A regional plant protection service sends two-person teams to spray smallholders' fields that tractors can't enter. It needs a six-rotor battery drone (hexacopter) that sprays liquid crop treatments. The service buys by open tender and repairs its own fleet, so a mechanic with hand tools must be able to change any damaged arm, leg or propeller.

The drone travels in a pickup between villages. The team readies it and packs it away by hand, without tools, often in wet gloves. It is filled from cans in the field and washed down every evening. It lands on stubble and field paths, sometimes hard and with a full tank. The service already owns battery packs and chargers, and the drone must take those packs and let them be changed at the field's edge without tools.

| Need | Target or limit |
|---|---|
| Yearly volume | 200 |
| Liquid carried | 16 litres (16 kg) |
| Spray flow | at least 2 l/min |
| Flight on one pack while emptying the tank | 12 min |
| Full thrust over full take-off weight | at least 1.6 |
| Take-off mass, full | at most 50 kg |
| Span over the propellers, ready to fly | at most 2.7 m |
| Packed for transport | within a 1.2 m circle |
| Height, packed or ready | at most 0.9 m |
| Filler opening | at least 65 mm |
| Level landing, full | 3 times full weight |
| Battery pack (given) | 44.4 V, 22 Ah, 180 x 250 x 62 mm, 6.3 kg |
| Environment | outdoors, rain, spray chemicals, hose washing |

## Design

**Lifting 44 kg on the given pack**

The mass budget is 26.3 kg with the pack. Adding up the pieces gives an estimate of 28.1 kg, so I size for 44.1 kg full, or 433 N. Each rotor hovers at 72 N and needs 115 N for the 1.6 target. I design for 130 N.

The propellers are 728 mm across. Ideal hover power is 72 N x 8.4 m/s = 605 W a rotor. With about 63% left after blade, motor and controller losses, six take 5.8 kW. As the tank empties the mean falls to about 4.4 kW, so 12 minutes use 880 Wh of the pack's 977 Wh. A 650 mm propeller would pack more easily, but needs 12% more power and 986 Wh. It loses.

Rotors on an 850 mm radius leave 122 mm between neighbouring tips and a span of 2.43 m.

The bought motors turn 110 rpm per volt, which means 0.087 N·m per ampere. At 55 A each gives 4.8 N·m, against a peak rating of 5. Hover takes an estimated 2.6 N·m, against 3 rated. They drive the propellers directly, through 80 A controllers.

**Packing 2.4 m into a 1.2 m circle**

The arms must fold. The hinges sit 381 mm from the hub's axis and the rotors 469 mm beyond them.

- Sideways: neighbouring hinges are only 381 mm apart, so a folded arm runs into the next one.
- Upwards: hinge height 636 + 469 + 55 for the motor gives 1,160 mm, over the height limit.
- Downwards: with the arm axes 650 mm up, the lowest point hangs about 100 mm off the ground. The packed circle is 1.02 m.

Downwards wins, and it sets the leg height. A rigid propeller turned along the folded arm would reach below the ground, and turned across it would foul its neighbours. So each blade pivots and lies along the arm.

**A fold that lift holds shut**

The hinge pin lies 14 mm below the arm's axis. Full thrust makes 130 N x 0.469 m = 61 N·m about it, and presses the joint faces together above the pin. Only the arm's weight opens the joint: 7.6 N·m, or 23 N·m in a 3 g landing.

A toggle latch on top could carry that and would be quicker. But it holds at one point, leaves play sideways, and stands open to spray and snagging hoses. I choose a threaded sleeve, 60 mm across. Four turns on an M52 x 3 thread pull a cone against a wire ring on the outer half and close the joint all round. Shut, the sleeve covers the hinge.

Unlocked, the arm must not drop on the operator. Three nested disc springs squeeze the tongue with 2.7 kN between steel plates, for about 12 N·m of friction. That is almost 60% above the arm's weight moment; two springs would give 8 N·m, only 5% above. The price is a heavier lift: raising an arm by its motor takes up to (7.6 + 12) / 0.469 = 42 N, against 33 N with two. The hold with wet, worn plates is to be tested before release. Grease from the sleeve's thread could still halve the friction to 6 N·m, too little to hold the arm. That hazard stays open: the plates need a shield against the grease before release, and the manual must tell the team to keep a hand under each unlocked arm until it hangs.

**From motor to hub**

The arm tube is 6061-T6, 40 x 2 mm. Where it leaves the fold it carries 130 N x 0.378 m = 49 N·m, or 25 MPa on its turned end. Carbon tube would be lighter; aluminium can be sawn, turned and drilled in any workshop.

Inboard, a hollow cast A356 root runs from a 40 mm spigot to a 56 x 48 mm box. Its four posts stand between two aluminium plates 56 mm apart. These take the 94 N·m at the posts as a couple of 1.7 kN in their own planes.

**Holding the blades**

At 4,000 rpm each blade pulls an estimated 1.9 kN. Blades of PA6-GF30 are moulded round a 4 mm aluminium tang that brings this pull to the pivot. An M5 bolt clamps a steel bush between the holder and a top bar. The blade swings on the bush, so tightening the bolt can't jam it. Two light disc springs give the pivot its drag.

**Pack over tank, tank between the legs**

Even stood upright behind the tank, the pack would have its centre 239 mm back and shift the empty drone's balance by 6.3 x 239 / 28.1 = 54 mm. In a well on top of the tank it sits 24 mm back and shifts it 5 mm. Two cam-buckle straps hold it, and it lifts out rearwards over a low sill.

The tank rests on four brackets clamped to the legs, so its weight presses on the brass inserts and never pulls them. The legs splay 21.5 degrees to pass the tank and give a 726 mm track.

In a level 3 g landing each leg takes 325 N. Without a brace its top would see up to 71 N·m, or 189 MPa in 20 x 1.5 mm tube. A brace at 178 mm height cuts the leg's worst moment to about 20 N·m, which now lies at the brace. The skid is then worst: 325 N at 120 mm from the leg gives 39 N·m, or 104 MPa.

**Liquid and leads**

Four anti-drip nozzles hang on rods under the front and side rotors, where the downwash carries the droplets down. Each passes about 0.6 l/min. A bought diaphragm pump rated at 5 l/min feeds them through a flowmeter and 8 mm push-fit hose. The filler neck has a 76 mm bore, and its cap stays on a tether.

Each controller's power and signal leads run through an 18 mm bore above the hinge. Folding draws about 33 mm of lead, and a coil in the tube holds 55 mm. Loaded hover takes 130 A from the pack. The main supply has no fuse, since one that blew would drop the aircraft. The anti-spark battery plug is the only isolator. The pack's own protection must therefore cut off a short before the leads burn, yet pass 6 x 55 = 330 A at full thrust; this has to be tested on the service's packs before release.

**Making 200 a year**

- Roots, 1,200 a year: gravity die cast round a sand core, with 2 degrees of draft and machined fits.
- Tank, 200: rotational moulding in HDPE, which forms the well and recesses in a cheap tool. Blow moulding tools need far larger runs.
- Blades (2,400) and leg-tee halves (3,200): injection moulded, with draft, and with nut pockets in the tees.
- Motor mounts and leg sockets: sawn from extruded profiles, so most of the shape comes free.
- Fold halves and sleeves: turned, then milled.
- Plates, bars and tangs: laser cut.
- Canopy: vacuum formed in ASA.

Motors, controllers, flight electronics, pump, nozzles, fittings and fasteners are bought.

**Putting it together and taking it apart**

Roots, leg sockets and most of the electronics go on the lower plate, then the upper plate closes the hub. Legs are bonded and bolted in. The dressed tank slides in from the front, and braces and skids follow. Each fold is built as a unit, then clamped to root and tube. The power units slide on, then come hoses, leads, canopy and propellers.

With the canopy off, an arm comes away by its clamp and cross screws, its power plug and signal lead in the hub and, on four arms, its hose. A propeller comes off the motor by four screws. A skid or brace unbolts. A leg is bonded at the top, so it is changed with its socket: the canopy comes off, the leg's tank bracket and tees are undone, and then four screws between the hub's plates. That is slow.

**Check against the brief**

- Liquid, 16 litres: the tank is sized with air space above this; to be tested by filling.
- Spray flow: 2.4 l/min by the nozzles' rating (at least 2); met.
- Flight time: 12 minutes by estimate, with 10% of the pack left; to be tested. Hovering full throughout would last only 10 minutes.
- Thrust: 6 x 130 / 433 = 1.8 by estimate; to be tested.
- Take-off mass: 42.3 kg by budget, 44.1 kg by estimate (limit 50); met. The estimate is 7% over the empty budget, the price of aluminium arms and plates; either the budget is raised or these pieces must lose weight.
- Span: 2.43 m (limit 2.7); met.
- Packed circle: 1.02 m (limit 1.2); met.
- Height: 0.79 m at the antenna, packed or ready (limit 0.9); met.
- Filler: 76 mm (at least 65); met.
- Landing: to be tested, with the tank brackets' grip, since only friction holds them on the legs. Landing on one skid doubles its stress to about 210 MPa. 6061-T6 yields from 240 MPa, which leaves little margin at the skid's bolt hole, so a thicker skid tube has to be worked out.
- Given pack: its 180 x 250 mm fits the 202 x 265 mm well, and it comes out by one plug and two buckles; met for size and handling. The brief doesn't name the packs' connector, so the service must be asked whether it takes the QS12 plug.
- Readying and packing by hand: no tools needed; the grip in wet gloves is to be tested.
- Repair with hand tools: met, though a leg is slow.
- Rain and washing: pump and speed controllers are IP67 and the main board is coated; the whole is to be tested.
- Spray chemicals: not shown. The cap's EPDM gasket swells in oil-based products, so the seals must be chosen from a list of what the service sprays, then soak-tested.
- Volume: processes chosen for 200 a year; cost not worked out.

The fold's friction plates run dry. If they wear, an unlocked arm will sink, so the nut's setting belongs in the yearly service.

design.py (build123d, millimetres) builds the pieces and their assembly, and ends with product, the parts list, where each made piece names the folder of its shop programs. Its other words: bodies: what moves as one, the first standing still; joins: how the copies of a body hold; joints: a tree, each at 0 in the pose drawn; stops: copies that meet at the end of a range; cables: drawn only; order: each copy with the way it comes from, and how far; show: about six seconds of the product at work; slings: cloth or cord fast to two bodies; carries: the load of its use; yearly: how many are made in a year; spec: the ratings, loads, sizes and flows of such a product; drives: what moves each axis; tools: tool points with their payload; balances: it walks, flies, swims or balances. Part 1 of 4:

FILE: design.py
"""Six-rotor folding crop sprayer, 16 litres. The filler cap is the nose and points to -y."""
from functools import cache
from math import atan2, cos, degrees, pi, radians, sin, tan

from build123d import *


# ---- skeleton
ARM_Z, ROTOR_R, FOLD_R = 650, 850, 373  # height of the arm axes; radii of the rotor shafts and the folds' joint faces
ARM_ANGLES = (0, 60, 120, 180, 240, 300)
PROPELLER_ANGLES = (-83, -25, -15, -68, -5, 35)
BAND_R = (600, 530, 306, 550, 580, 570)
SPRAY_ARMS, MAST_ARM, AERIAL_ARMS = (0, 3, 4, 5), 3, ((1, -1), (2, 1))

# ---- ISO metric screws: pitch, clearance hole, socket head diameter, key
PITCH = {3: 0.5, 4: 0.7, 5: 0.8}
CLEAR = {3: 3.4, 4: 4.5, 5: 5.5}
HEAD = {3: 5.5, 4: 7, 5: 8.5}
KEY = {3: 2.5, 4: 3, 5: 4}
GRIP = 0.04  # interference of plugs and push fittings
LEAD_IN = 0.5  # chamfer at the mouth of a seat

# ---- hub
PLATE_T, UPPER_T, HUB_GAP = 3, 2, 56
LOWER_Z, UPPER_Z = ARM_Z - HUB_GAP / 2 - PLATE_T, ARM_Z + HUB_GAP / 2
LOWER_A, UPPER_A, OPENING_A, PLATE_R = 173, 162, 84, 8  # across-flats halves of the twelve-sided plates; the gap to the canopy's skirt drains the hub
EDGE_BREAK = 0.4  # on both sides of the lower plate's rim and openings, which hands and leads meet
SCALLOP_AT, SCALLOP_W = 155, 72  # lets the canopy's lugs pass
LEAD_SLOT_Y, LEAD_SLOT, LEAD_D, LEAD_PAIR = 138, (56, 24), 11, 11.2  # passes the battery plug when its grommet is out
CABLE_HOLE_R, CABLE_HOLE_D, GROMMET_BORE, CABLE_HOLE_ANGLES = 99, 12, 9, (30, 150, 210)
POST_R, POST_Y, ROOT_POST_D, POST_WEB, POST_TAP = (105, 150), 32, 10, 6, 10  # four posts on each root, screwed to both plates
STACK_AT = [(x, y) for x in (-31, 31) for y in (-18, 18)]  # bolts of the board and the deck
BOARD_A, BOARD_T, BOARD_RISE, BOARD_HOLE, SOCKET_R = 66, 3, 8, 3.2, 57.5
DECK, DECK_T, DECK_RISE = (74, 80), 2, 18
BOARD_Z = LOWER_Z + PLATE_T + BOARD_RISE
DECK_Z = BOARD_Z + BOARD_T + DECK_RISE
CONTROLLER, PAD_T, MODULE, MODULE_Y = (48, 72, 18), 3, (36, 44, 12), 126
XT30_AT = [(-7.5, -52), (7.5, -52)]
LEAD_AT, LEAD_HOLE = [(-9.5, 52), (9.5, 52)], 7  # 4 AWG battery leads
XT60_PITCH, XT30_PITCH, SOCKET_PIN = 7.2, 5, 2.7
METER_AT, METER_L, METER_D, METER_EARS, METER_FOOT, HOSE_DROP = (-45, -70), 52, 22, 37, 4, 15  # the flowmeter and the tees hang under the lower plate

# ---- canopy: heights from its lower edge
CANOPY_Z, CANOPY_WALL, CANOPY_CORNER = 620, 1.6, 7
CANOPY_RINGS = ((0, 175.5), (3, 175.3), (6, 173), (77, 169.2), (79.2, 168.2), (80.5, 166))  # height, half across flats
ROOF_LOW, ROOF_STEEP = ((93, 118), (102, 50)), (124, 86)
CROWN_Z, CROWN_HALF, CROWN_LEAN, CROWN_BLEND = 114, 78, 35, 12
NOTCH_W, NOTCH_H = 59, 55.5
SEAL_R, SEAL_W, SEAL_SQUEEZE = 170, 6, 1  # foam between each root and its notch
LUG_L, LUG_H, LUG_Y, LUG_SCREW_X, LUG_SCREW_Y, LUG_PILOT = 66, 16, 158, 22, 163.5, 2.3

# ---- arm root: radius, width, height, corner radius
ROOT_ROWS = ((98, 56, 48, 5), (183, 56, 48, 5), (190, 54, 47.5, 13), (204, 50.5, 46.5, 20), (228, 46, 44.5, 21.5), (260, 42.5, 42, 20.5), (294, 41, 41, 20.2))
ROOT_BORE = ((98, 49.4, 41.8, 3.5), (168, 48.9, 41.8, 3.5), (178, 48.8, 39, 3.5), (185, 48.2, 39, 6), (203, 44.2, 40.2, 16.8), (228, 39.6, 38.2, 18.4), (260, 36, 35.6, 17.4), (294, 33.8, 33.8, 16.6), (361, 33.4, 33.4, 16.4))
ROOT_R, ROOT_END, SPIGOT_D, DRAFT, DIE_DRAFT = 98, 361, 40, 1.5, 2

# ---- fold: x from the joint face, outward
TUBE_D, TUBE_WALL, BODY_D = 40, 2, 46
SEAT_PLAY, TUBE_SEAT, SIZED_PAST = 0.1, 39.8, 2  # stock tube is turned to size where it enters a seat, and a little further
SPIGOT_SEAT = SPIGOT_D + SEAT_PLAY
INNER_L, OUTER_L, INNER_FLOOR, OUTER_FLOOR = 52, 99, 12, 29
CABLE_BORE, CABLE_Z, BELL_MOUTH = 18, 5, 1.5  # the cable way lies above the hinge
THREAD_D, THREAD_P, THREAD_L = 52, 3, 12  # on the inner half, covered when the sleeve is shut
SNAP_X, SNAP_WIRE, SNAP_GROOVE, SNAP_GAP = 22, 2.5, 2.65, 4  # a wire ring half sunk in the outer half, on which the sleeve pulls
PIVOT_X, PIVOT_Z, PIN_RUN = 8.4, -14, 8.1  # the shut sleeve covers the whole hinge
# The pin's nut draws its shoulder onto three nested disc springs, whose 2.7 kN squeezes the tongue between two keyed plates and the far ear:
# 12 N m of friction holds an unlocked arm (7.6 N m) wherever it is let go, while the plates are dry; greased, they may hold only 6 N m, and it can fall onto its stop
TONGUE, FRICTION_T, FRICTION_R = 5, 1, 8
FOLD_SPRING, FOLD_SPRING_CONE = (16, 8.2, 0.9), 0.1  # DIN 2093 A16: outside, bore, thickness; its cone is 0.35 high when free
EAR_D, EAR_R, RECESS_R, HEEL_R = 48.2, 8.4, 8.9, 9.4
NEAR_EAR, FAR_EAR, EAR_HOLES = (-13.5, -9.2), (TONGUE + FRICTION_T, 11.5), (10, 8)  # from and to along y; the reamed hole in each
PIN_PLAY, PIN_HEAD, PIN_SHANK, PIN_STUD, PIN_RELIEF, PIN_SLOT = 0.03, 5.1, 19.6, 5.5, (3.8, 1.5), (1.5, 1.5)  # lengths from the pin's shoulder; an M5 stud ends it
PIN_Y = -TONGUE - FRICTION_T - 3 * FOLD_SPRING[2] - FOLD_SPRING_CONE
STOP_L = SNAP_X - SNAP_WIRE / 2  # the flat under the tongue, which lands on the inner half's face at 90 degrees, inside the thread's root
LUG_D, LUG_LEN, LUG_HALF, LUG_FILLET, LUG_Z, LUG_SCREWS = 64, 22, 7, 4.2, -27.5, (5.5, 16.5)
SLIT, SAW_D, SLIT_Z, SLIT_RUN = 2, 50, -19, 20
INNER_CROSS, OUTER_CROSS, PEG_HOLE = -23, 69, 3.2
SLEEVE_D, SLEEVE_L, SLEEVE_X, SLEEVE_TRAVEL = 60, 56, -THREAD_L, 33  # a union nut: four turns take it off its thread, and it slides the rest
SLEEVE_THREAD, SLEEVE_CORE, LIP_BORE, LIP_END, SKIRT_BORE = 17, 48.8, 46.2, 44, 50.5
SLEEVE_MOUTH = 54  # countersunk past the thread, so that the wire ring passes into its groove while the sleeve stands back against the lug
RING_Z, RING_ROOT, RING_GROOVE, RING_CORD = 39.7, 49.5, 2.65, 2  # O-ring 46 x 2 in the sleeve's lip, its friction brake; ring, thread and cone are greased
RAMP_L, RAMP_ANGLE = 2, 15  # ISO 3601-2 lead-ins for that ring, at the outer half's joint face and out of its groove; tumbling rounds their edges
RAMP_H = RAMP_L * tan(radians(RAMP_ANGLE))
BUNG_D, BUNG_L, FOLD_LEADS, BRAID_D = 19.5, 9, ((4.5, 2.8, -1.5), (4.5, -2.8, -1.5), (2.5, 0, 3)), 12  # diameter, y and z of the leads in the fold
FLUTES, FLUTE_D, FLUTE_DEEP, FLUTE_L = 16, 12, 1.2, 48
CLIP_R, HOSE_D, HOSE_Z = 476, 8, -38

# ---- motor mount: x from the rotor shaft, outward; z from the arm axis
MOUNT_IN, MOUNT_OUT, MOUNT_MITRE, MOUNT_TRIM, MOUNT_D, TUBE_END = -55, 52, 18, 58, 46.2, 42
CHANNEL_OUT, CHANNEL_IN, CHANNEL_UNDER, CHANNEL_FLOOR, CHANNEL_TOP = 30, 22, 20, 23, 35
RIB_Z, MOUNT_LUGS, MOUNT_LUG_HALF, VENT_HALF, VENT_Z = -32, (-36, 0, 36), 5, 22, 28
LEAD_WAY = (48.5, 13, 18)  # middle, length, width
MOTOR_PLATE, MOTOR_PLATE_SCREWS = (84, 60, 5), [(x, y) for x in (-32, 32) for y in (-26, 26)]
BASE_PCD, BELL_PCD, SINK_D = 40, 32, 9
MOTOR_Z, MOTOR_D, MOTOR_H = CHANNEL_TOP + MOTOR_PLATE[2], 110, 34
STATOR_D, STATOR_Z, STATOR_H, SLOTS, POLES, BEARING_Z = 96, 10, 16, 36, 42, (3, 19)
ESC_IN, ESC_OUT, TAPE = -80, 61, (-150, -100)
HEAT_PAD, HEAT_GAP = (80, 40, 1), 0.8  # between the speed controller and the motor plate

# ---- propeller: z from the top of the bell
BLADE_R, HOLDER_HUB, HOLDER_W, HOLDER_T, SEAT_H, BOSS_D, BOSS_H = 44, 36, 18, 6, 14, 12, 12
SEAT_WEB = 11  # each seat runs on toward the hub and stiffens its arm
HUB_CORNER, WAIST_R, HUB_SCALLOP = 4.8, 4.1, (12, 2.5)  # the lobes round the four screws; radius and depth between them
PILOT_D, PILOT_H = 12, 2
BUSH, BUSH_SEAT = (8, 5.2, 15), (8.1, 2.7)  # the bolt clamps bar, bush and holder metal to metal, and the blade swings on the bush
WASHER, EYE_T, EYE_D, EYE_TAB, EYE_L, EYE_HOLE, BOLT_HOLE = (16, 8.2, 1.5), 8, 25, 21, 34, 8.2, 5.2
BLADE_SPRING, BLADE_SPRING_CONE = (16, 8.2, 0.4), 0.25  # two DIN 2093 C16 in series, cones 0.5 high when free: 120 N, and 0.5 of travel left either way
WASHER_T, SPRING_GAP = WASHER[2], 2 * (BLADE_SPRING[2] + BLADE_SPRING_CONE)
TANG_T, TANG_RIM, TANG_SEAT, TANG_KEY, TANG_KEYS = 4, 2.5, 11, 4.5, (11, 18.5, 26)  # a metal tang, moulded into the root and keyed through its holes, takes the pull to the bush
BAR_W, BAR_END, BAR_T, BAR_WINDOW, BAR_WINDOW_X, POST_D = 14, 18, 4, (22, 7), 21, 8
BAR_Z = SEAT_H + SPRING_GAP + 2 * WASHER_T + EYE_T
# from the pivot, leading edge, trailing edge, pitch angle, thickness
BLADE_ROWS = ((13, 8, -8, 0, 4), (24, 12, -14, 2, 5), (32, 18, -20, 5, 5.2), (42, 19, -26, 13, 5.4), (74, 19, -45, 22.5, 5.2), (86, 19, -46, 22, 5),
              (156, 17, -37, 15, 4.4), (240, 14, -26, 10.5, 3.4), (315, 12, -16, 8, 2.3), (320, 9, -13, 8, 2))
AIRFOIL = ((0, 0), (0.01, 0.25), (0.04, 0.52), (0.12, 0.82), (0.3, 1), (0.6, 0.76), (1, 0))  # share of the chord, share of the thickness
CAMBER, NOSE_LAND, TAIL_LAND = 0.045, 0.3, 0.5  # the mould parts on the two lands
CONING = 1.5  # degrees of rise from the eye's tab, so that the blade's own pull balances part of its lift

# ---- drop rod: z from the arm axis
ROD_X, ROD_D, ROD_WALL, ROD_TOP, ROD_END, ROD_SEAT = 18, 20, 1.5, -33, -160, 20.25
COLLAR_D, COLLAR_Z, NECK_D, NECK_Z, SOCKET_WALL, TAB, ROD_DRAFT = 40, -50, 26.6, -98, 3, (10, 4, 10), 0.6
TAB_RIB_X, TAB_RIB_T, TAB_RIB_H = 16, 2.5, 15
# Steel sleeves take the clamp screws' load through the tabs. They stand proud, so head and nut never touch the nylon,
# and their light press lets them follow the lugs as the mount's slit closes, without bending the tabs
TAB_SLEEVE, TAB_SLEEVE_L, TAB_HOLE = (5, 3.2), 5, 4.98
ROD_SLOT_Z, ROD_SLOT, ROD_SCREW_Z, NOZZLE_BOSS, NOZZLE_SEAT = -119, (26, 9), -153, 16, 20.3
HOSE_ENTRY_Z = ROD_SLOT_Z + 6  # the hose passes high in the slot, and sweeps down into the nozzle's fitting
NECK_SCREW_Z, SMALL_HOLE, SMALL_PILOT = -56, 2.4, 1.7  # holes for tapping screws of 2.2
NOZZLE_Z, NOZZLE_CAP_Z, NOZZLE_TIP_Z, TIP_D = -191, -214, -236, 12

# ---- satellite antenna and aerials
MAST_R, MAST_D, MAST_FOOT_Z, MAST_TOP, FOOT_W, FOOT_D, FOOT_TOP = 306, 6, 24, 119, 10, 46, 36
FOOT_BOSS, FOOT_LUG, FOOT_SCREW, FOOT_GAP, FOOT_FILLET = 14, (63, 5.5), 27.5, 1, 3.1  # two halves, drawn together by a screw at each side
SEAT_D, SEAT_T, SEAT_BOSS, PUCK_D, PUCK_H, MAST_SEAT = 50, 3, 10, 66, 17, 6.1
AERIAL_R, AERIAL_Y, AERIAL_SCREWS = 182, 68, (-10, 10)  # a bracket on top of the root carries each aerial
AERIAL_BRACKET, AERIAL_EYE, AERIAL_STUD = (10, 2), (14, 6.4), 6
AERIAL_L, AERIAL_LEAN, AERIAL_KNUCKLE, AERIAL_STUB = 130, 15, -14, 20

# ---- landing gear
LEG_D, LEG_WALL, LEG_Y, LEG_LEAN, SKID_X, SKID_Z = 20, 1.5, 65, 21.5, 363, 23
SKID_L, FOAM_D, FOAM_L, FOAM_BORE, BRACE_Z, BRACKET_Z = 520, 46, 160, 18, 178, 400
LEG_FLANGE, LEG_BLOCK, LEG_BLOCK_L, LEG_FLOOR, LEG_SEAT, LEG_BOLT, LEG_BOLT_HOLE = (50, 28, 6), 26, 44, 12, 20.3, 30, 4.1  # the seat takes any stock tube, and epoxy fills the play
LEG_SCREWS = [(x, y) for x in (-20.5, 20.5) for y in (-7, 7)]
TEE_WALL, TEE_GAP, TEE_BRANCH, TEE_LUG, TEE_LUG_AT, TEE_BOSS, TEE_BOSS_H, TUBE_STOP = 3, 0.2, 50, 17, 42, 11, 4, 16
TRAP_FLATS, TRAP_DEEP = 5.7, 2  # each bolt hole ends in a hexagon that holds a nut
SKID_TEE_RUN, BRACE_TEE_RUN, TEE_PAD, BRANCH_PIN = 32, 44, 13.4, 28
BRACKET_H, BRACKET_TAB, BRACKET_W, BRACKET_OVAL, BRACKET_LUG, BRACKET_SCREW = 12, (16, 6), 26, 34, 22, 17.5
BRACKET_BORE = 20.3  # slides over stock tube; its screw closes it
HANGER_SLOT = 8.5  # takes up the tank's shrinkage

# ---- tank, with room above its 16 litres: outlines from the front (x, z), from the side (y, z) and from above (x, y), and the edge radius
TANK_WALL, DECK_LEVEL, RIM_TOP, NOSE_BLEND, RIM_EDGE, RECESS_EDGE = 3, 442, 484, 20, 9, 6
TANK_BODY = (((64, 272), (191, 364), (191, 402), (153, RIM_TOP)),
             ((-140, 277), (172, 297), (208, 362), (190, 458), (132, RIM_TOP), (-160, RIM_TOP), (-200, 422), (-192, 335)),
             ((70, -212), (200, -124), (200, 136), (96, 218)), 14)
TANK_NOSE = (((66, 300), (84, 410), (76, 520)),
             ((-150, 316), (-150, 492.7), (-309, 476), (-301, 432), (-172, 316)),
             ((36, -312), (72, -280), (96, -190), (70, -140)), 20)
TANK_WELL = (((101, DECK_LEVEL), (108, 540)), ((-112, DECK_LEVEL), (260, DECK_LEVEL), (260, 540), (-122, 540)), 10)  # for the battery
TANK_SILL = (((30, 420), (24, DECK_LEVEL + 14)), ((152, 420), (182, 420), (176, DECK_LEVEL + 14), (154, DECK_LEVEL + 14)), 6)  # behind the battery
TANK_PAD = (((50, 280), (50, 384), (32, 402)), ((-150, 290), (-246, 402), (-330, 412), (-330, 290)), 12)  # the hollow under the nose, for a radar
TANK_SUMP = (30, 266, -92, 8)  # radius, underside, y, edge radius
TANK_PANEL = (((174, 420), (230, 420), (230, 520), (127.7, 520)), ((-102, 420), (92, 420), (102, 520), (-112, 520)), 10)  # the sunk panel in each flank
PANEL_EDGE = 5
RECESS_IN, RECESS_L, RECESS_W = 148, 80, 44  # where the brackets reach under the belt
GROOVES_X, GROOVE_W, GROOVE_DEEP = (-52, 52), 34, 7
FILLER_Y, FILLER_TILT, FILLER_HOLE, DRAIN_HOLE = -234, 6, 84, 16
INSERT_L, INSERT_DEEP, BOSS_FOOT, HANGER_X, PLAIN_INSERT = 8, 9, 0.8, 169, 5
# Inserts that carry something have a flange, which stands proud: the piece bears on it, so a screw's preload stays in metal.
# Their knurl is 0.4 larger than these moulded holes and melts into them; it is drawn as the hole
INSERT_HOLE, INSERT_FLANGE, FLANGE_T = {4: 5.6, 5: 6.6}, {4: 10, 5: 12}, 2
STRAP_X, STRAP_Y, STRAP_W, STRAP_T, STRAP_BAR, STRAP_SLOT = 126, (-50, 70), 25, 1.5, (12, 176, 2), 7.5
STRAP_SCREW, STRAP_SEAM = 17.5, 25  # each strap's end is sewn into an eye round the bar, and lies between two inserts' flanges
PUMP_Z, PUMP_SLOT, PUMP_SCREWS = 388, (7.5, 4.5), [(x, y) for x in (-32, 32) for y in (-14, 22)]
RADAR_HOLES = ((28, 104), (36, 58), (36, 32))  # x, and distance up the chin
BELLY_HOLES, BELLY_Y = (94, 130), 28  # spare inserts in each lower flank: distances up its slope
NECK_FOOT, NECK_THREAD, NECK_P, NECK_H, NECK_BORE, NECK_MOUTH, NECK_SPIGOT = (102, 1), 108, 3, 29, 76, 92, 83.5  # the foot is welded on the flat of the nose
NECK_RING, NECK_LUG = (116, 10), (26, 62)  # the ring under the cap, and its lug for the tether
CAP_D, CAP_H, CAP_RISE, CAP_TOP, VENT, VENT_HOLE, GASKET_T = 122, 27, 11, 7.4, (28, 3), 8, 2
GRIPS, GRIP_R, GRIP_DEEP, GRIP_Z, SPOKE = 6, 60, 2.5, 9, (4, 1, 20, 50)  # hollows for the fingers; width, depth and ends of the grooves in the top
SWIVEL, SWIVEL_EYE = (13, 2), (24, 13.5)  # the cap turns in the tether's eye
CAP_RELIEF, GASKET_D = (109, 6), (108.5, 90)
TETHER_W, TETHER_T, TETHER_LOOP, TETHER_RISE, TETHER_RUN, TETHER_SCREWS = 14, 1.5, 20, 12, 52, (-8, 8)
TETHER_BEND, TETHER_TAB, TETHER_SCREW_Z, TETHER_HOLE, TETHER_PILOT = 2, (26, 7), -6, SMALL_HOLE, (SMALL_PILOT, 5.5)
SPUD_FLANGE, SPUD_THREAD, SPUD_P, SPUD_H, SPUD_BORE, SPUD_SPIGOT = (36, 3), 24, 2, 16, 11, 15.5
BATTERY, BATTERY_Y, BATTERY_PAD = (180, 250, 62), 24, (60, 220, 2)  # 12-cell flight pack with a rubber sole

UP, DOWN = (Align.CENTER, Align.CENTER, Align.MIN), (Align.CENTER, Align.CENTER, Align.MAX)
LEAN = radians(LEG_LEAN)
LEG_TOP_X = SKID_X - (LOWER_Z - SKID_Z) * tan(LEAN)
LEG_SPAN = (LOWER_Z - SKID_Z) / cos(LEAN)  # from the lower plate to the skid's axis
LEG_L = LEG_SPAN - LEG_FLOOR - LEG_D / 2  # a leg stands on its skid, so that a landing can't drive it through the tee
BRACE_S = (LOWER_Z - BRACE_Z) / cos(LEAN)
BRACE_L = 2 * (LEG_TOP_X + BRACE_S * sin(LEAN) - TUBE_STOP)
BRACKET_MID = BRACKET_Z - FLANGE_T - BRACKET_H / 2
BRACKET_X = SKID_X - (BRACKET_MID - SKID_Z) * tan(LEAN)
TUBE_R = FOLD_R + OUTER_FLOOR
TUBE_L = ROTOR_R + TUBE_END - TUBE_R
TUBE_SIZED = (OUTER_L - OUTER_FLOOR + SIZED_PAST, TUBE_END - MOUNT_IN + SIZED_PAST)  # at the fold, at the motor


def polar(r, angle):
    return r * cos(radians(angle)), r * sin(radians(angle))


def facing(origin, way, x_dir=None):
    """A place at origin whose z points that way."""
    return Location(Plane(origin=origin, z_dir=way, x_dir=x_dir))


def on_slope(a, b, up, x=0):
    """A place on a face of the tank's side outline, so far from corner a toward b; z points out of the tank."""
    way = Vector(0, b[0] - a[0], b[1] - a[1]).normalized()
    out = Vector(0, way.Z, -way.Y) * (1 if a[0] > 0 else -1)
    return facing(Vector(x, *a) + way * up, out, (-1 if a[0] > 0 else 1, 0, 0))


ROOT_HOLES = [tuple((Rot(0, 0, a) * Pos(r, s * POST_Y)).position)[:2] for a in ARM_ANGLES for r in POST_R for s in (-1, 1)]
ROOT_POSTS = [(r - ROOT_R, s * POST_Y) for r in POST_R for s in (-1, 1)]
LEG_HOLES = [(sx * LEG_TOP_X + x, sy * LEG_Y + y) for sx in (-1, 1) for sy in (-1, 1) for x, y in LEG_SCREWS]
LUG_HOLES = [(sx * LUG_SCREW_X, sy * LUG_SCREW_Y) for sy in (1, -1) for sx in (-1, 1)]
METER_HOLES = [(METER_AT[0] + s * METER_EARS / 2, METER_AT[1]) for s in (-1, 1)]
CABLE_HOLES = [polar(CABLE_HOLE_R, a) for a in CABLE_HOLE_ANGLES]
BASE_HOLES = [polar(BASE_PCD / 2, a) for a in range(45, 360, 90)]
BELL_HOLES = [polar(BELL_PCD / 2, a) for a in range(45, 360, 90)]
FILLER = Pos(0, FILLER_Y, TANK_NOSE[1][1][1] + (FILLER_Y - TANK_NOSE[1][1][0]) * tan(radians(FILLER_TILT))) * Rot(FILLER_TILT, 0, 0)
DRAIN = facing((0, TANK_SUMP[2], TANK_SUMP[1]), (0, 0, -1), (1, 0, 0))
PUMP = on_slope(TANK_BODY[1][2], TANK_BODY[1][3], PUMP_Z - TANK_BODY[1][2][1]) * Pos(0, 0, FLANGE_T)
HANGERS = [facing((sx * HANGER_X, sy * LEG_Y, BRACKET_Z), (0, 0, -1)) for sx in (1, -1) for sy in (-1, 1)]
STRAP_INSERTS = [Pos(sx * STRAP_X, y + sy * STRAP_SCREW, RIM_TOP) for sx in (1, -1) for y in STRAP_Y for sy in (-1, 1)]
PUMP_INSERTS = [PUMP * Pos(x, y, -FLANGE_T) for x, y in PUMP_SCREWS]
SPARE_INSERTS = [on_slope(*TANK_PAD[1][:2], up, s * x) for x, up in RADAR_HOLES for s in (-1, 1)]
SPARE_INSERTS += [Rot(0, 0, a) * on_slope(*TANK_BODY[0][:2], up, s * BELLY_Y) for a in (-90, 90) for up in BELLY_HOLES for s in (-1, 1)]


# ---------------------------------------------------------------- features that several pieces share
def twelve_sided(half, corner):
    with BuildSketch() as outline:
        RegularPolygon(half, 12, major_radius=False, rotation=15)
        fillet(outline.vertices(), corner)
    return outline.sketch


def turned(profile, axis=Axis.Z):
    """A solid of revolution from (radius, height) corners."""
    with BuildPart() as body:
        with BuildSketch(Plane.XZ):
            Polygon(*(profile if axis == Axis.Z else [(h, r) for r, h in profile]), align=None)
        revolve(axis=axis)
    return body.part


def drilled(d, depth):
    """A blind hole down from z = 0, with the drill's point."""
    return turned([(0, 0), (d / 2, 0), (d / 2, -depth), (0, -depth - d / 2 * tan(radians(20)))])


def tapped(d, depth):
    """A blind thread down from z = 0, drilled three pitches deeper."""
    return drilled(d - PITCH[d], depth + 3 * PITCH[d]) + Solid.make_cylinder(d / 2, depth, Plane.XY.offset(-depth))


def lead_in(d):
    """The chamfer of a bore that goes down from z = 0."""
    return turned([(0, 0), (d / 2 + LEAD_IN, 0), (d / 2 - LEAD_IN, -2 * LEAD_IN), (0, -2 * LEAD_IN)])


def rod(d, a, b):
    return Solid.make_cylinder(d / 2, (Vector(b) - Vector(a)).length, Plane(origin=a, z_dir=Vector(b) - Vector(a)))


def block(x, y, z):
    """A box between the pairs of limits."""
    return Solid.make_box(x[1] - x[0], y[1] - y[0], z[1] - z[0], Plane(origin=(x[0], y[0], z[0])))


def clamp_hole(x, z):
    """Across a slit lug: clear in the near half, tapped M3 in the far half."""
    return [rod(CLEAR[3], (x, -LUG_HALF, z), (x, 0, z)), rod(3, (x, 0, z), (x, LUG_HALF, z))]


def tube(d, wall, length, holes=()):
    """Along z from 0; holes are (z, diameter), right through along y."""
    with BuildPart() as piece:
        with BuildSketch():
            Circle(d / 2)
            Circle(d / 2 - wall, mode=Mode.SUBTRACT)
        extrude(amount=length)
        for z, hole in holes:
            add(rod(hole, (0, -d, z), (0, d, z)), mode=Mode.SUBTRACT)
    return piece.part


def sized_end(length):
    """What the lathe takes off an arm's tube from its end at z = 0, with a lead-in."""
    r = (TUBE_SEAT - SEAT_PLAY) / 2
    return turned([(r - LEAD_IN, 0), (TUBE_D, 0), (TUBE_D, length), (r, length), (r, LEAD_IN)])


# ---------------------------------------------------------------- hub
def lower_plate_outline():
    """The rim, and the openings for the leads."""
    with BuildSketch() as outline:
        add(twelve_sided(LOWER_A, PLATE_R))
        with Locations((0, LEAD_SLOT_Y)):
            SlotOverall(*LEAD_SLOT, mode=Mode.SUBTRACT)
        with Locations(*CABLE_HOLES):
            Circle(CABLE_HOLE_D / 2, mode=Mode.SUBTRACT)
    return outline.sketch


LOWER_SCREWS = ((ROOT_HOLES + LEG_HOLES, CLEAR[4]), (STACK_AT + LUG_HOLES + METER_HOLES, CLEAR[3]))


@cache
def make_lower_plate():
    with BuildPart() as plate:
        extrude(lower_plate_outline(), amount=PLATE_T)
        chamfer(plate.faces().filter_by(Plane.XY).edges(), EDGE_BREAK)
        for spots, d in LOWER_SCREWS:
            with Locations(*spots):
                Cylinder(d / 2, PLATE_T, align=UP, mode=Mode.SUBTRACT)
    return plate.part


@cache
def make_upper_plate():
    with BuildPart() as plate:
        with BuildSketch():
            add(twelve_sided(UPPER_A, PLATE_R))
            add(twelve_sided(OPENING_A, PLATE_R), mode=Mode.SUBTRACT)
            with PolarLocations(SCALLOP_AT + 20, 6, start_angle=30):
                RectangleRounded(40, SCALLOP_W, 4, mode=Mode.SUBTRACT)
            with Locations(*ROOT_HOLES):
                Circle(CLEAR[4] / 2, mode=Mode.SUBTRACT)
        extrude(amount=UPPER_T)
    return plate.part


@cache
def make_deck():
    with BuildPart() as deck:
        with BuildSketch():
            RectangleRounded(*DECK, PLATE_R)
            with Locations(*STACK_AT):
                Circle(CLEAR[3] / 2, mode=Mode.SUBTRACT)
        extrude(amount=DECK_T)
    return deck.part


@cache
def make_distribution_board():
    with BuildPart() as board:
        with BuildSketch():
            RegularPolygon(BOARD_A, 12, major_radius=False, rotation=15)
            with Locations(*STACK_AT):
                Circle(BOARD_HOLE / 2, mode=Mode.SUBTRACT)
            with Locations(*LEAD_AT):
                Circle(LEAD_HOLE / 2, mode=Mode.SUBTRACT)
            with Locations(*XT30_AT), GridLocations(XT30_PITCH, 0, 2, 1):
                Circle(SOCKET_PIN / 2, mode=Mode.SUBTRACT)
            with PolarLocations(SOCKET_R, len(ARM_ANGLES)), GridLocations(0, XT60_PITCH, 1, 2):
                Circle(SOCKET_PIN / 2, mode=Mode.SUBTRACT)
        extrude(amount=BOARD_T)
    return board.part


def root_section(width, height, corner, draft=DIE_DRAFT):
    """A rounded box section whose sides lean in from the parting at half height."""
    lean = height / 2 * tan(radians(draft))
    with BuildSketch() as section:
        half = [(width / 2 - lean, -height / 2), *([(width / 2, 0)] if draft else []), (width / 2 - lean, height / 2)]
        Polygon(*half, *[(-y, -z) for y, z in half], align=None)
        fillet([v for v in section.vertices() if abs(v.Y) > 1], corner)
    return section.sketch


def root_loft(rows, draft):
    with BuildPart() as body:
        for r, *sizes in rows:
            with BuildSketch(Plane.YZ.offset(r - ROOT_R)):
                add(root_section(*sizes, draft))
        loft(ruled=True)
    return body.part


@cache
def arm_root_body(stock=0):
    """The root's outside, with this much to machine off its spigot and its posts."""
    with BuildPart() as root:
        add(root_loft(ROOT_ROWS, DIE_DRAFT))
        add(rod(SPIGOT_D + 2 * stock, (ROOT_ROWS[-1][0] - ROOT_R, 0, 0), (ROOT_END - ROOT_R + stock, 0, 0)))
        with BuildSketch(), Locations(*[(x, y * (1 - POST_WEB / 2 / POST_Y)) for x, y in ROOT_POSTS]):
            SlotCenterToCenter(POST_WEB, ROOT_POST_D + HUB_GAP * tan(radians(DIE_DRAFT)), rotation=90)
        extrude(amount=HUB_GAP / 2 + stock, both=True, taper=DIE_DRAFT)
    return root.part


@cache
def make_arm_root():
    x = FOLD_R + INNER_CROSS - ROOT_R
    with BuildPart() as root:
        add(arm_root_body())
        add(root_loft(ROOT_BORE, 0), mode=Mode.SUBTRACT)
        add(rod(PEG_HOLE, (x, -TUBE_D, 0), (x, TUBE_D, 0)), mode=Mode.SUBTRACT)
        with Locations(*[facing((*p, s * HUB_GAP / 2), (0, 0, s)) for p in ROOT_POSTS for s in (-1, 1)]):
            add(tapped(4, POST_TAP), mode=Mode.SUBTRACT)
        with Locations(*[(AERIAL_R - ROOT_R, y, 0) for y in AERIAL_SCREWS]):  # M3 for an aerial's bracket; a root without one lies turned over, and drains through them
            Cylinder(3 / 2, HUB_GAP, align=UP, mode=Mode.SUBTRACT)
    return root.part


@cache
def make_root_seal():
    """Foam tape round a root, doubled underneath; the canopy's notch comes down on it."""
    top = CANOPY_Z + NOTCH_H + SEAL_SQUEEZE - ARM_Z
    with BuildPart() as seal:
        with BuildSketch(Plane.YZ):
            with Locations((0, -HUB_GAP / 2)):
                Rectangle(NOTCH_W + 2 * SEAL_SQUEEZE, top + HUB_GAP / 2, align=(Align.CENTER, Align.MIN))
            add(root_section(*ROOT_ROWS[0][1:]), mode=Mode.SUBTRACT)
        extrude(amount=SEAL_W / 2, both=True)
    return seal.part


def canopy_rings(rings, inset):
    """A twelve-sided body through (height, half across flats) rings, with every face moved in by inset."""
    ways = [Vector(b[1] - a[1], b[0] - a[0]).normalized() for a, b in zip(rings, rings[1:])]
    with BuildPart() as body:
        for (z, half), a, b in zip(rings, [Vector(0, 1), *ways], [*ways, Vector(-1, 0)]):
            shift = Vector(-(a.Y + b.Y), a.X + b.X) * (inset / (1 + a.dot(b))) if z > 0 else Vector(-inset, 0)
            with BuildSketch(Plane.XY.offset(z + shift.Y)):
                add(twelve_sided(half + shift.X, CANOPY_CORNER - inset))
        loft(ruled=True)
    return body.part


@cache
def canopy_body(inset, below=0):
    """Faceted walls, a low roof, and the arched band that runs from nose to tail."""
    skirt = ((-below, CANOPY_RINGS[0][1] + below * tan(radians(4))),) if below else ()
    eaves_z, eaves = CANOPY_RINGS[-1]
    lean = radians(CROWN_LEAN)
    half, drop = CROWN_HALF - inset / cos(lean), CROWN_Z - eaves_z + 20
    arch = (eaves ** 2 + (CROWN_Z - eaves_z + 0.5) ** 2) / (2 * (CROWN_Z - eaves_z + 0.5))
    with BuildPart() as crown:
        with BuildSketch(Plane.YZ):
            with Locations((0, CROWN_Z - arch)):
                Circle(arch - inset)
        extrude(amount=eaves, both=True)
        with BuildSketch(Plane.XZ):
            Polygon(*[(s * (half + h * tan(lean)), CROWN_Z - h) for s, h in ((-1, drop), (1, drop), (1, -2), (-1, -2))], align=None)
        extrude(amount=eaves + 10, both=True, mode=Mode.INTERSECT)
        fillet(crown.edges().filter_by(GeomType.ELLIPSE), CROWN_BLEND - inset)
        add(canopy_rings(((0, eaves - 2), (eaves_z, eaves - 2), ROOF_STEEP), inset), mode=Mode.INTERSECT)
    with BuildPart() as body:
        add(canopy_rings(skirt + CANOPY_RINGS + ROOF_LOW, inset))
        add(crown.part)
    return body.part


@cache
def make_canopy():
    with BuildPart() as canopy:
        add(canopy_body(0))
        add(canopy_body(CANOPY_WALL, 5), mode=Mode.SUBTRACT)
        for angle in ARM_ANGLES:
            with BuildSketch(Plane(origin=polar(CANOPY_RINGS[-1][1] - 5, angle), x_dir=polar(1, angle + 90), z_dir=polar(1, angle))):
                Rectangle(NOTCH_W, 2 * NOTCH_H)
            extrude(amount=20, mode=Mode.SUBTRACT)
    return canopy.part


def lug_outline():
    """(y, z) from the lug's inner lower edge; its outer face lies along the canopy's wall."""
    (z0, a0), (z1, a1) = CANOPY_RINGS[2:4]
    out = [a0 + (a1 - a0) * (LOWER_Z + PLATE_T + z - CANOPY_Z - z0) / (z1 - z0) - CANOPY_WALL - LUG_Y for z in (0, LUG_H)]
    return [(0, 0), (out[0], 0), (out[1], LUG_H), (0, LUG_H)]


@cache
def make_canopy_lug():
    with BuildPart() as lug:
        with BuildSketch(Plane.YZ):
            Polygon(*lug_outline(), align=None)
        extrude(amount=LUG_L / 2, both=True)
        with Locations(*[(s * LUG_SCREW_X, LUG_SCREW_Y - LUG_Y, 0) for s in (-1, 1)]):
            Cylinder(LUG_PILOT / 2, LUG_H, align=UP, mode=Mode.SUBTRACT)
    return lug.part


# ---------------------------------------------------------------- fold and arm
def lug_section():
    """The fold's body with its clamp lug, across the arm."""
    with BuildSketch() as section:
        Circle(BODY_D / 2)
        Rectangle(2 * LUG_HALF, LUG_D, align=(Align.CENTER, Align.MAX))
        fillet([v for v in section.vertices() if abs(abs(v.X) - LUG_HALF) < 0.01 and v.Y > -BODY_D / 2], LUG_FILLET)
        Circle(LUG_D / 2, mode=Mode.INTERSECT)
    return section.sketch


def fold_half(profile, mouth, way, cross):
    """A turned half with its slit clamp lug at the mouth, from which the body runs that way along x."""
    with BuildPart() as half:
        add(turned(profile, Axis.X))
        with BuildSketch(Plane.YZ.offset(mouth)):
            add(lug_section())
            Circle(BODY_D / 2 - 1, mode=Mode.SUBTRACT)
        extrude(amount=way * LUG_LEN)
        with BuildSketch(Plane.XZ):
            with Locations((mouth, SLIT_Z - SAW_D / 2)):
                SlotCenterToCenter(2 * SLIT_RUN, SAW_D)
        extrude(amount=SLIT / 2, both=True, mode=Mode.SUBTRACT)
        for x in LUG_SCREWS:
            add(clamp_hole(mouth + way * x, LUG_Z), mode=Mode.SUBTRACT)
        add(rod(3, (cross, -BODY_D, 0), (cross, BODY_D, 0)), mode=Mode.SUBTRACT)
    return half.part


def cable_way(start, end, both):
    """Along x, with a bell mouth at its end, or at both."""
    bore, flare = CABLE_BORE / 2, BELL_MOUTH * (1 if end > start else -1)
    first = [(bore + BELL_MOUTH, start), (bore, start + flare)] if both else [(bore, start)]
    return Pos(0, 0, CABLE_Z) * turned([(0, start), *first, (bore, end - flare), (bore + BELL_MOUTH, end), (0, end)], Axis.X)


@cache
def make_inner_fold():
    body, seat, crest = BODY_D / 2, SPIGOT_SEAT / 2, THREAD_D / 2
    profile = [(seat + LEAD_IN, -INNER_L), (body, -INNER_L), (body, -THREAD_L), (crest, -THREAD_L), (crest, EAR_D / 2 - crest), (EAR_D / 2, 0),
               (0, 0), (0, -INNER_FLOOR), (seat, -INNER_FLOOR), (seat, LEAD_IN - INNER_L)]
    with BuildPart() as ears:
        for (start, end), hole in zip((NEAR_EAR, FAR_EAR), EAR_HOLES):
            with BuildSketch(Plane.XZ.offset(-end)):
                with Locations((0, PIVOT_Z)):
                    SlotCenterToCenter(2 * PIVOT_X, 2 * EAR_R)
                with Locations((PIVOT_X, PIVOT_Z)):
                    Circle(hole / 2, mode=Mode.SUBTRACT)
            extrude(amount=end - start)
        add(rod(EAR_D, (0, 0, 0), (BODY_D, 0, 0)), mode=Mode.INTERSECT)
    with BuildPart() as half:
        add(fold_half(profile, -INNER_L, 1, INNER_CROSS))
        add(cable_way(-INNER_FLOOR, 0, False), mode=Mode.SUBTRACT)
        add(ears.part)
    return half.part


@cache
def make_hinge_pin():
    """z from its shoulder toward the nut; the head runs in the near ear, and has a slot to hold it by."""
    (head, shank), end = ((d - PIN_PLAY) / 2 for d in EAR_HOLES), PIN_SHANK + PIN_STUD
    relief, run_out = PIN_RELIEF[0] / 2, PIN_SHANK + PIN_RELIEF[1]
    with BuildPart() as pin:
        add(turned([(0, -PIN_HEAD), (head, -PIN_HEAD), (head, 0), (shank, 0), (shank, PIN_SHANK - LEAD_IN), (shank - LEAD_IN, PIN_SHANK), (relief, PIN_SHANK), (relief, run_out),
                    (5 / 2, run_out), (5 / 2, end), (0, end)]))
        with Locations((0, 0, -PIN_HEAD)):
            Box(BODY_D, *PIN_SLOT, align=UP, mode=Mode.SUBTRACT)
    return pin.part


@cache
def make_friction_plate():
    """It floats 0.1 on the pin; its straight edge lies on the inner half's face and keeps it from turning."""
    with BuildPart() as plate:
        with BuildSketch():
            Circle(FRICTION_R)
            Rectangle(PIVOT_X, 2 * FRICTION_R, align=(Align.MAX, Align.CENTER))
            Circle(FOLD_SPRING[1] / 2, mode=Mode.SUBTRACT)
        extrude(amount=FRICTION_T)
    return plate.part


def ear_room():
    """(x, z) of what is cut from both sides of the tongue."""
    with BuildSketch() as room:
        with Locations((PIVOT_X + RECESS_R, PIVOT_Z + RECESS_R)):
            RectangleRounded(3 * RECESS_R, 3 * RECESS_R, RECESS_R, align=(Align.MAX, Align.MAX))
    return room.sketch


def heel_room():
    """(x, z) of what is cut from under the tongue: the round heel swings past the inner half's face, and the flat lands on it."""
    flat = PIVOT_Z - PIVOT_X
    with BuildSketch() as room:
        Polygon((-HEEL_R, flat + HEEL_R), (-HEEL_R, -THREAD_D), (STOP_L, -THREAD_D), (STOP_L, flat), (HEEL_R, flat), (HEEL_R, flat + HEEL_R), align=None)
        with Locations((HEEL_R, flat + HEEL_R)):
            Circle(HEEL_R, mode=Mode.SUBTRACT)
    return room.sketch


@cache
def make_outer_fold():
    body, seat, root = BODY_D / 2, TUBE_SEAT / 2, (BODY_D - SNAP_WIRE) / 2
    near, far = SNAP_X - SNAP_WIRE / 2, SNAP_X - SNAP_WIRE / 2 + SNAP_GROOVE
    profile = [(0, 0), (body - RAMP_H, 0), (body, RAMP_L), (body, near), (root, near), (root, far), (body - RAMP_H, far), (body, far + RAMP_L),
               (body, OUTER_L), (seat + LEAD_IN, OUTER_L), (seat, OUTER_L - LEAD_IN), (seat, OUTER_FLOOR), (0, OUTER_FLOOR)]
    with BuildPart() as half:
        add(fold_half(profile, OUTER_L, -1, OUTER_CROSS))
        add(cable_way(0, OUTER_FLOOR, True), mode=Mode.SUBTRACT)
        for s in (-1, 1):
            with BuildSketch(Plane.XZ.offset(s * TONGUE)):
                add(ear_room())
            extrude(amount=s * BODY_D, mode=Mode.SUBTRACT)
        with BuildSketch(Plane.XZ):
            add(heel_room())
            with Locations((PIVOT_X, PIVOT_Z)):
                Circle(PIN_RUN / 2)
        extrude(amount=BODY_D / 2, both=True, mode=Mode.SUBTRACT)
    return half.part


def cone_z(d):
    """Where the sleeve's 45 degree cone, which lies on the wire ring, has this diameter."""
    return SNAP_X - SLEEVE_X + SNAP_WIRE / 2 ** 0.5 + (BODY_D - d) / 2


@cache
def make_lock_sleeve():
    out, mouth, thread, core, lip, skirt = SLEEVE_D / 2, SLEEVE_MOUTH / 2, THREAD_D / 2, SLEEVE_CORE / 2, LIP_BORE / 2, SKIRT_BORE / 2
    near, far = RING_Z - RING_GROOVE / 2, RING_Z + RING_GROOVE / 2
    with BuildPart() as sleeve:
        add(turned([(mouth, 0), (out - 1.5, 0), (out, 1.5), (out, SLEEVE_L - 4), (out - 2.5, SLEEVE_L), (skirt, SLEEVE_L), (skirt, LIP_END), (lip, LIP_END), (lip, far), (RING_ROOT / 2, far),
                    (RING_ROOT / 2, near), (lip, near), (lip, cone_z(LIP_BORE)), (core, cone_z(SLEEVE_CORE)), (core, SLEEVE_THREAD), (thread, SLEEVE_THREAD), (thread, mouth - thread)]))
        with PolarLocations(out - FLUTE_DEEP + FLUTE_D / 2, FLUTES):
            Cylinder(FLUTE_D / 2, FLUTE_L, align=UP, mode=Mode.SUBTRACT)
    return sleeve.part


@cache
def make_arm_tube():
    with BuildPart() as piece:
        add(tube(TUBE_D, TUBE_WALL, TUBE_L, [(OUTER_CROSS - OUTER_FLOOR, PEG_HOLE), (TUBE_L - TUBE_END, PEG_HOLE)]))
        add([sized_end(TUBE_SIZED[0]), facing((0, 0, TUBE_L), (0, 0, -1)) * sized_end(TUBE_SIZED[1])], mode=Mode.SUBTRACT)
    return piece.part


def mount_section(bore=TUBE_SEAT):
    """The extrusion: tube clamp, lug rib below, controller channel above."""
    with BuildSketch() as section:
        Circle(MOUNT_D / 2)
        Rectangle(2 * LUG_HALF, -RIB_Z, align=(Align.CENTER, Align.MAX))
        Polygon((-15, 12), (15, 12), (15, CHANNEL_UNDER), (CHANNEL_OUT, CHANNEL_UNDER), (CHANNEL_OUT, CHANNEL_TOP), (CHANNEL_IN, CHANNEL_TOP), (CHANNEL_IN, CHANNEL_FLOOR),
                (-CHANNEL_IN, CHANNEL_FLOOR), (-CHANNEL_IN, CHANNEL_TOP), (-CHANNEL_OUT, CHANNEL_TOP), (-CHANNEL_OUT, CHANNEL_UNDER), (-15, CHANNEL_UNDER), align=None)
        Circle(bore / 2, mode=Mode.SUBTRACT)
    return section.sketch


def mount_gaps():
    """What is cut from the rib beside its three lugs, seen from the side."""
    top = -MOUNT_D / 2 - 0.1
    edges = [MOUNT_IN - 20, *[x + s * MOUNT_LUG_HALF for x in MOUNT_LUGS for s in (-1, 1)], MOUNT_OUT + 10]
    with BuildSketch() as gaps:
        for a, b in zip(edges[::2], edges[1::2]):
            with Locations(((a + b) / 2, top - 10)):
                RectangleRounded(b - a, 20, LUG_FILLET)
    return gaps.sketch


def lug_corners():
    """What rounds the lugs' ends, seen from the side."""
    with BuildSketch() as corners, Locations(*[(x, LUG_Z) for x in MOUNT_LUGS]):
        Rectangle(2 * MOUNT_LUG_HALF + 2, 2 * MOUNT_LUG_HALF, align=(Align.CENTER, Align.MAX))
        Circle(MOUNT_LUG_HALF, mode=Mode.SUBTRACT)
    return corners.sketch


@cache
def make_motor_mount():
    slope = tan(radians(MOUNT_MITRE))
    with BuildPart() as mount:
        with BuildSketch(Plane.YZ.offset(MOUNT_IN)):
            add(mount_section())
        extrude(amount=MOUNT_TRIM - MOUNT_IN)
        split(bisect_by=Plane(origin=(MOUNT_OUT, 0, 0), z_dir=(-1, 0, slope)))
        add(facing((MOUNT_IN, 0, 0), (-1, 0, 0)) * lead_in(TUBE_SEAT), mode=Mode.SUBTRACT)
        with BuildSketch(Plane.XZ):
            add([mount_gaps(), lug_corners()])
        extrude(amount=LUG_HALF, both=True, mode=Mode.SUBTRACT)
        add(block((MOUNT_IN, MOUNT_TRIM), (-SLIT / 2, SLIT / 2), (RIB_Z, SLIT_Z)), mode=Mode.SUBTRACT)
        add(block((-VENT_HALF, VENT_HALF), (-CHANNEL_OUT, CHANNEL_OUT), (VENT_Z, CHANNEL_TOP)), mode=Mode.SUBTRACT)
        with BuildSketch(Plane.XY.offset(CHANNEL_TOP)):
            with Locations((LEAD_WAY[0], 0)):
                RectangleRounded(*LEAD_WAY[1:], LUG_FILLET)
            with Locations(*MOTOR_PLATE_SCREWS):
                Circle(CLEAR[3] / 2)
        extrude(amount=-CHANNEL_TOP / 2, mode=Mode.SUBTRACT)
        for x in MOUNT_LUGS:
            add(clamp_hole(x, LUG_Z), mode=Mode.SUBTRACT)
        add(rod(3, (0, -BODY_D, 0), (0, BODY_D, 0)), mode=Mode.SUBTRACT)
    return mount.part

@cache
def make_motor_plate():
    length, width, thick = MOTOR_PLATE
    with BuildPart() as plate:
        with BuildSketch():
            RectangleRounded(length, width, 4)
            with Locations(*MOTOR_PLATE_SCREWS):
                Circle(3 / 2, mode=Mode.SUBTRACT)
        extrude(amount=thick)
        with Locations(*[facing((x, y, 0), (0, 0, -1)) for x, y in BASE_HOLES]):
            CounterSinkHole(CLEAR[4] / 2, SINK_D / 2, counter_sink_angle=90)
    return plate.part


# ---------------------------------------------------------------- propeller
def holder_outline():
    radius, deep = HUB_SCALLOP
    with BuildSketch() as outline:
        RectangleRounded(HOLDER_HUB, HOLDER_HUB, HUB_CORNER)
        SlotCenterToCenter(2 * BLADE_R, HOLDER_W)
        with GridLocations(0, HOLDER_HUB + 2 * (radius - deep), 1, 2):
            Circle(radius, mode=Mode.SUBTRACT)
        fillet([v for v in outline.vertices() if abs(abs(v.X) - HOLDER_HUB / 2) < 0.01 and abs(abs(v.Y) - HOLDER_W / 2) < 0.01], WAIST_R)
    return outline.sketch


@cache
def make_holder():
    with BuildPart() as holder:
        extrude(holder_outline(), amount=HOLDER_T)
        Cylinder(BOSS_D / 2, BOSS_H, align=UP)
        with BuildSketch(), GridLocations(2 * BLADE_R - SEAT_WEB, 0, 2, 1):
            SlotCenterToCenter(SEAT_WEB, HOLDER_W)
        extrude(amount=SEAT_H)
        with Locations((-BLADE_R, 0), (BLADE_R, 0)):
            Cylinder(5 / 2, SEAT_H, align=UP, mode=Mode.SUBTRACT)
        with Locations((-BLADE_R, 0, SEAT_H), (BLADE_R, 0, SEAT_H)):
            Cylinder(BUSH_SEAT[0] / 2, BUSH_SEAT[1], align=DOWN, mode=Mode.SUBTRACT)
        with Locations(*BELL_HOLES):
            Cylinder(CLEAR[4] / 2, HOLDER_T, align=UP, mode=Mode.SUBTRACT)
        Cylinder(4 / 2, BOSS_H, align=UP, mode=Mode.SUBTRACT)
        Cylinder(PILOT_D / 2, PILOT_H, align=UP, mode=Mode.SUBTRACT)
        add(lead_in(PILOT_D), rotation=(180, 0, 0), mode=Mode.SUBTRACT)
    return holder.part


@cache
def make_holder_bar():
    with BuildPart() as bar:
        with BuildSketch() as outline:
            Rectangle(2 * BLADE_R, BAR_W)
            with Locations((-BLADE_R, 0), (BLADE_R, 0)):
                Circle(BAR_END / 2)
            fillet([v for v in outline.vertices() if abs(abs(v.Y) - BAR_W / 2) < 0.01], BAR_END / 2)
            Circle(CLEAR[4] / 2, mode=Mode.SUBTRACT)
            with Locations((-BLADE_R, 0), (BLADE_R, 0)):
                Circle(BOLT_HOLE / 2, mode=Mode.SUBTRACT)
            with Locations((-BAR_WINDOW_X, 0), (BAR_WINDOW_X, 0)):
                SlotOverall(*BAR_WINDOW, mode=Mode.SUBTRACT)
        extrude(amount=BAR_T)
    return bar.part


@cache
def make_holder_post():
    return tube(POST_D, (POST_D - CLEAR[4]) / 2, BAR_Z - BOSS_H)


def blade_line(row, side):
    """(y, z) from nose to tail along the back (1), the face (-1) or the mean line (0)."""
    x, nose, tail, angle, thick = row
    line, rise = [], max(x - BLADE_ROWS[1][0], 0) * tan(radians(CONING))
    for share, full in AIRFOIL:
        y, land = nose + (tail - nose) * share, NOSE_LAND + (TAIL_LAND - NOSE_LAND) * share
        arch = CAMBER * (nose - tail) * min(angle / BLADE_ROWS[-1][3], 1) * (4 * share * (1 - share) - 0.7)
        line.append((y, rise + y * tan(radians(angle)) + arch + side * (land + (thick - land) * full) / 2))
    return line


def eye_outline(inset=0):
    """The eye and its tapered tab."""
    tab = EYE_L - EYE_TAB / 2
    lean = (EYE_D - EYE_TAB) / 2 / tab
    ends = ((0, EYE_D / 2 - inset), (tab, EYE_TAB / 2 - inset))
    with BuildSketch() as outline:
        for x, r in ends:
            with Locations((x, 0)):
                Circle(r)
        flank = [(x + r * lean, r * (1 - lean ** 2) ** 0.5) for x, r in ends]
        Polygon(*[(x, -y) for x, y in flank], *flank[::-1], align=None)
    return outline.sketch


@cache
def make_blade_tang():
    with BuildPart() as tang:
        with BuildSketch():
            add(eye_outline(TANG_RIM))
            Circle(EYE_HOLE / 2, mode=Mode.SUBTRACT)
            with Locations(*[(x, 0) for x in TANG_KEYS]):
                Circle(TANG_KEY / 2, mode=Mode.SUBTRACT)
        extrude(amount=TANG_T / 2, both=True)
    return tang.part


@cache
def blade_body():
    """The blade with its tang in it; the mould grips the tang's faces round the hole."""
    with BuildPart() as blade:
        for row in BLADE_ROWS:
            back, face = blade_line(row, 1), blade_line(row, -1)
            with BuildSketch(Plane.YZ.offset(row[0])):
                with BuildLine():
                    Spline(*back)
                    Line(back[-1], face[-1])
                    Spline(*face[::-1])
                    Line(face[0], back[0])
                make_face()
        loft(ruled=True)
        extrude(eye_outline(), amount=EYE_T / 2, both=True, taper=3)
        Cylinder(EYE_HOLE / 2, EYE_T, mode=Mode.SUBTRACT)
        with Locations(*[facing((0, 0, s * TANG_T / 2), (0, 0, s)) for s in (-1, 1)]):
            Cylinder(TANG_SEAT / 2, EYE_T, align=UP, mode=Mode.SUBTRACT)
    return blade.part


@cache
def make_blade_ccw():
    with BuildPart() as blade:
        add(blade_body())
        add(make_blade_tang(), mode=Mode.SUBTRACT)
    return blade.part


@cache
def make_blade_cw():
    with BuildPart() as blade:
        add(mirror(make_blade_ccw(), Plane.XZ, mode=Mode.PRIVATE))
    return blade.part


# ---------------------------------------------------------------- drop rod
@cache
def rod_socket_blank():
    """From the deck under the mount's lugs: four tabs up, the collar and the neck down."""
    collar, neck, slope = COLLAR_Z - ROD_TOP, NECK_Z - ROD_TOP, tan(radians(ROD_DRAFT))
    rim, stem, core = COLLAR_D / 2, NECK_D / 2, ROD_D / 2 - 0.2
    pitch, apart = MOUNT_LUGS[2] - MOUNT_LUGS[1], 2 * (LUG_HALF + 0.1) + TAB[1]
    with BuildPart() as socket:
        add(turned([(core + neck * slope, 0), (rim, 0), (rim + 2 * collar * slope, collar), (rim - SOCKET_WALL + 0.2, collar), (rim - SOCKET_WALL - 0.2, -SOCKET_WALL),
                    (stem, -SOCKET_WALL), (stem + neck * slope, neck), (core, neck)]))
        with BuildSketch():
            with GridLocations(pitch, apart, 2, 2):
                Rectangle(*TAB[:2])
        extrude(amount=TAB[2], taper=ROD_DRAFT)
        for sx, sy in ((1, 1), (1, -1), (-1, 1), (-1, -1)):  # a gusset under each tab
            for z, reach, thick in ((0, (pitch + TAB[0]) / 2 - 0.2, TAB_RIB_T), (-TAB_RIB_H, TAB_RIB_X + 0.5, TAB_RIB_T - 0.4)):
                with BuildSketch(Plane.XY.offset(z)), Locations((sx * (TAB_RIB_X + reach) / 2, sy * apart / 2)):
                    Rectangle(reach - TAB_RIB_X, thick)
            loft()
    return socket.part


@cache
def make_rod_socket():
    with BuildPart() as socket:
        add(rod_socket_blank())
        Cylinder(ROD_SEAT / 2, ROD_TOP - NECK_Z, align=DOWN, mode=Mode.SUBTRACT)
        for x in MOUNT_LUGS[1:]:
            add(rod(TAB_HOLE, (x - ROD_X, -COLLAR_D, LUG_Z - ROD_TOP), (x - ROD_X, COLLAR_D, LUG_Z - ROD_TOP)), mode=Mode.SUBTRACT)
        add(rod(SMALL_HOLE, (0, -COLLAR_D, NECK_SCREW_Z - ROD_TOP), (0, COLLAR_D, NECK_SCREW_Z - ROD_TOP)), mode=Mode.SUBTRACT)
    return socket.part


@cache
def make_drop_rod():
    with BuildPart() as piece:
        add(tube(ROD_D, ROD_WALL, ROD_TOP - ROD_END, [(ROD_SCREW_Z - ROD_END, PEG_HOLE), (NECK_SCREW_Z - ROD_END, SMALL_PILOT)]))
        with BuildSketch(Plane.YZ):  # the hose goes in here
            with Locations((0, ROD_SLOT_Z - ROD_END)):
                SlotOverall(*ROD_SLOT, rotation=90)
        extrude(amount=-ROD_D, mode=Mode.SUBTRACT)
    return piece.part


# ---------------------------------------------------------------- antenna mast
def mast_clamp_outline(boss):
    """Half of the clamp, across the arm, with a lug at each side; the upper half has a boss for the mast."""
    width, thick = FOOT_LUG
    with BuildSketch() as outline:
        Circle(FOOT_D / 2)
        Rectangle(width, FOOT_GAP + 2 * thick)
        if boss:
            Rectangle(FOOT_BOSS, FOOT_TOP, align=(Align.CENTER, Align.MIN))
        fillet([v for v in outline.vertices() if v.Y > 1 and abs(Vector(v).length - FOOT_D / 2) < 0.01], FOOT_FILLET)
        Circle(SPIGOT_D / 2, mode=Mode.SUBTRACT)
        with Locations((0, FOOT_GAP / 2)):
            Rectangle(2 * width, width, align=(Align.CENTER, Align.MAX), mode=Mode.SUBTRACT)
    return outline.sketch


def mast_clamp(boss, hole):
    with BuildPart() as half:
        with BuildSketch(Plane.YZ):
            add(mast_clamp_outline(boss))
        extrude(amount=FOOT_W / 2, both=True)
        with GridLocations(0, 2 * FOOT_SCREW, 1, 2):
            Cylinder(hole / 2, FOOT_D, mode=Mode.SUBTRACT)
    return half.part


@cache
def make_mast_foot():
    with BuildPart() as foot:
        add(mast_clamp(True, CLEAR[3]))
        with Locations((0, 0, FOOT_TOP)):
            add(drilled(MAST_SEAT, FOOT_TOP - MAST_FOOT_Z), mode=Mode.SUBTRACT)
    return foot.part


@cache
def make_mast_strap():
    return mast_clamp(False, 3)


@cache
def make_aerial_bracket():
    """From the middle of the root's top, outward along y."""
    (width, thick), (eye, hole) = AERIAL_BRACKET, AERIAL_EYE
    with BuildPart() as bracket:
        with BuildSketch():
            with Locations((0, (AERIAL_SCREWS[0] + AERIAL_Y) / 2)):
                SlotCenterToCenter(AERIAL_Y - AERIAL_SCREWS[0], width, rotation=90)
            with Locations((0, AERIAL_Y)):
                Circle(eye / 2)
                Circle(hole / 2, mode=Mode.SUBTRACT)
            with Locations(*[(0, y) for y in AERIAL_SCREWS]):
                Circle(CLEAR[3] / 2, mode=Mode.SUBTRACT)
        extrude(amount=thick)
    return bracket.part


@cache
def make_mast():
    with BuildPart() as mast:
        Cylinder(MAST_D / 2, MAST_TOP + SEAT_T - MAST_FOOT_Z, align=UP)
    return mast.part


@cache
def make_antenna_seat():
    return turned([(MAST_SEAT / 2, -SEAT_BOSS), (SEAT_BOSS / 2, -SEAT_BOSS), (SEAT_BOSS / 2, 0), (SEAT_D / 2, 0), (SEAT_D / 2, SEAT_T), (MAST_SEAT / 2, SEAT_T)])


# ---------------------------------------------------------------- landing gear
def leg_socket_outline():
    """(x, z) from where the leg's axis meets the plate: a flange, and a block that leans with the leg."""
    length, _, thick = LEG_FLANGE
    half = LEG_BLOCK / 2
    end = [(LEG_BLOCK_L * sin(LEAN) + s * half * cos(LEAN), -LEG_BLOCK_L * cos(LEAN) + s * half * sin(LEAN)) for s in (-1, 1)]
    root = [(thick * tan(LEAN) + s * half / cos(LEAN), -thick) for s in (-1, 1)]
    return [(length / 2, 0), (-length / 2, 0), (-length / 2, -thick), root[0], *end, root[1], (length / 2, -thick)]


LEG_AXIS = Rot(0, 180 - LEG_LEAN, 0)  # z runs down the leg
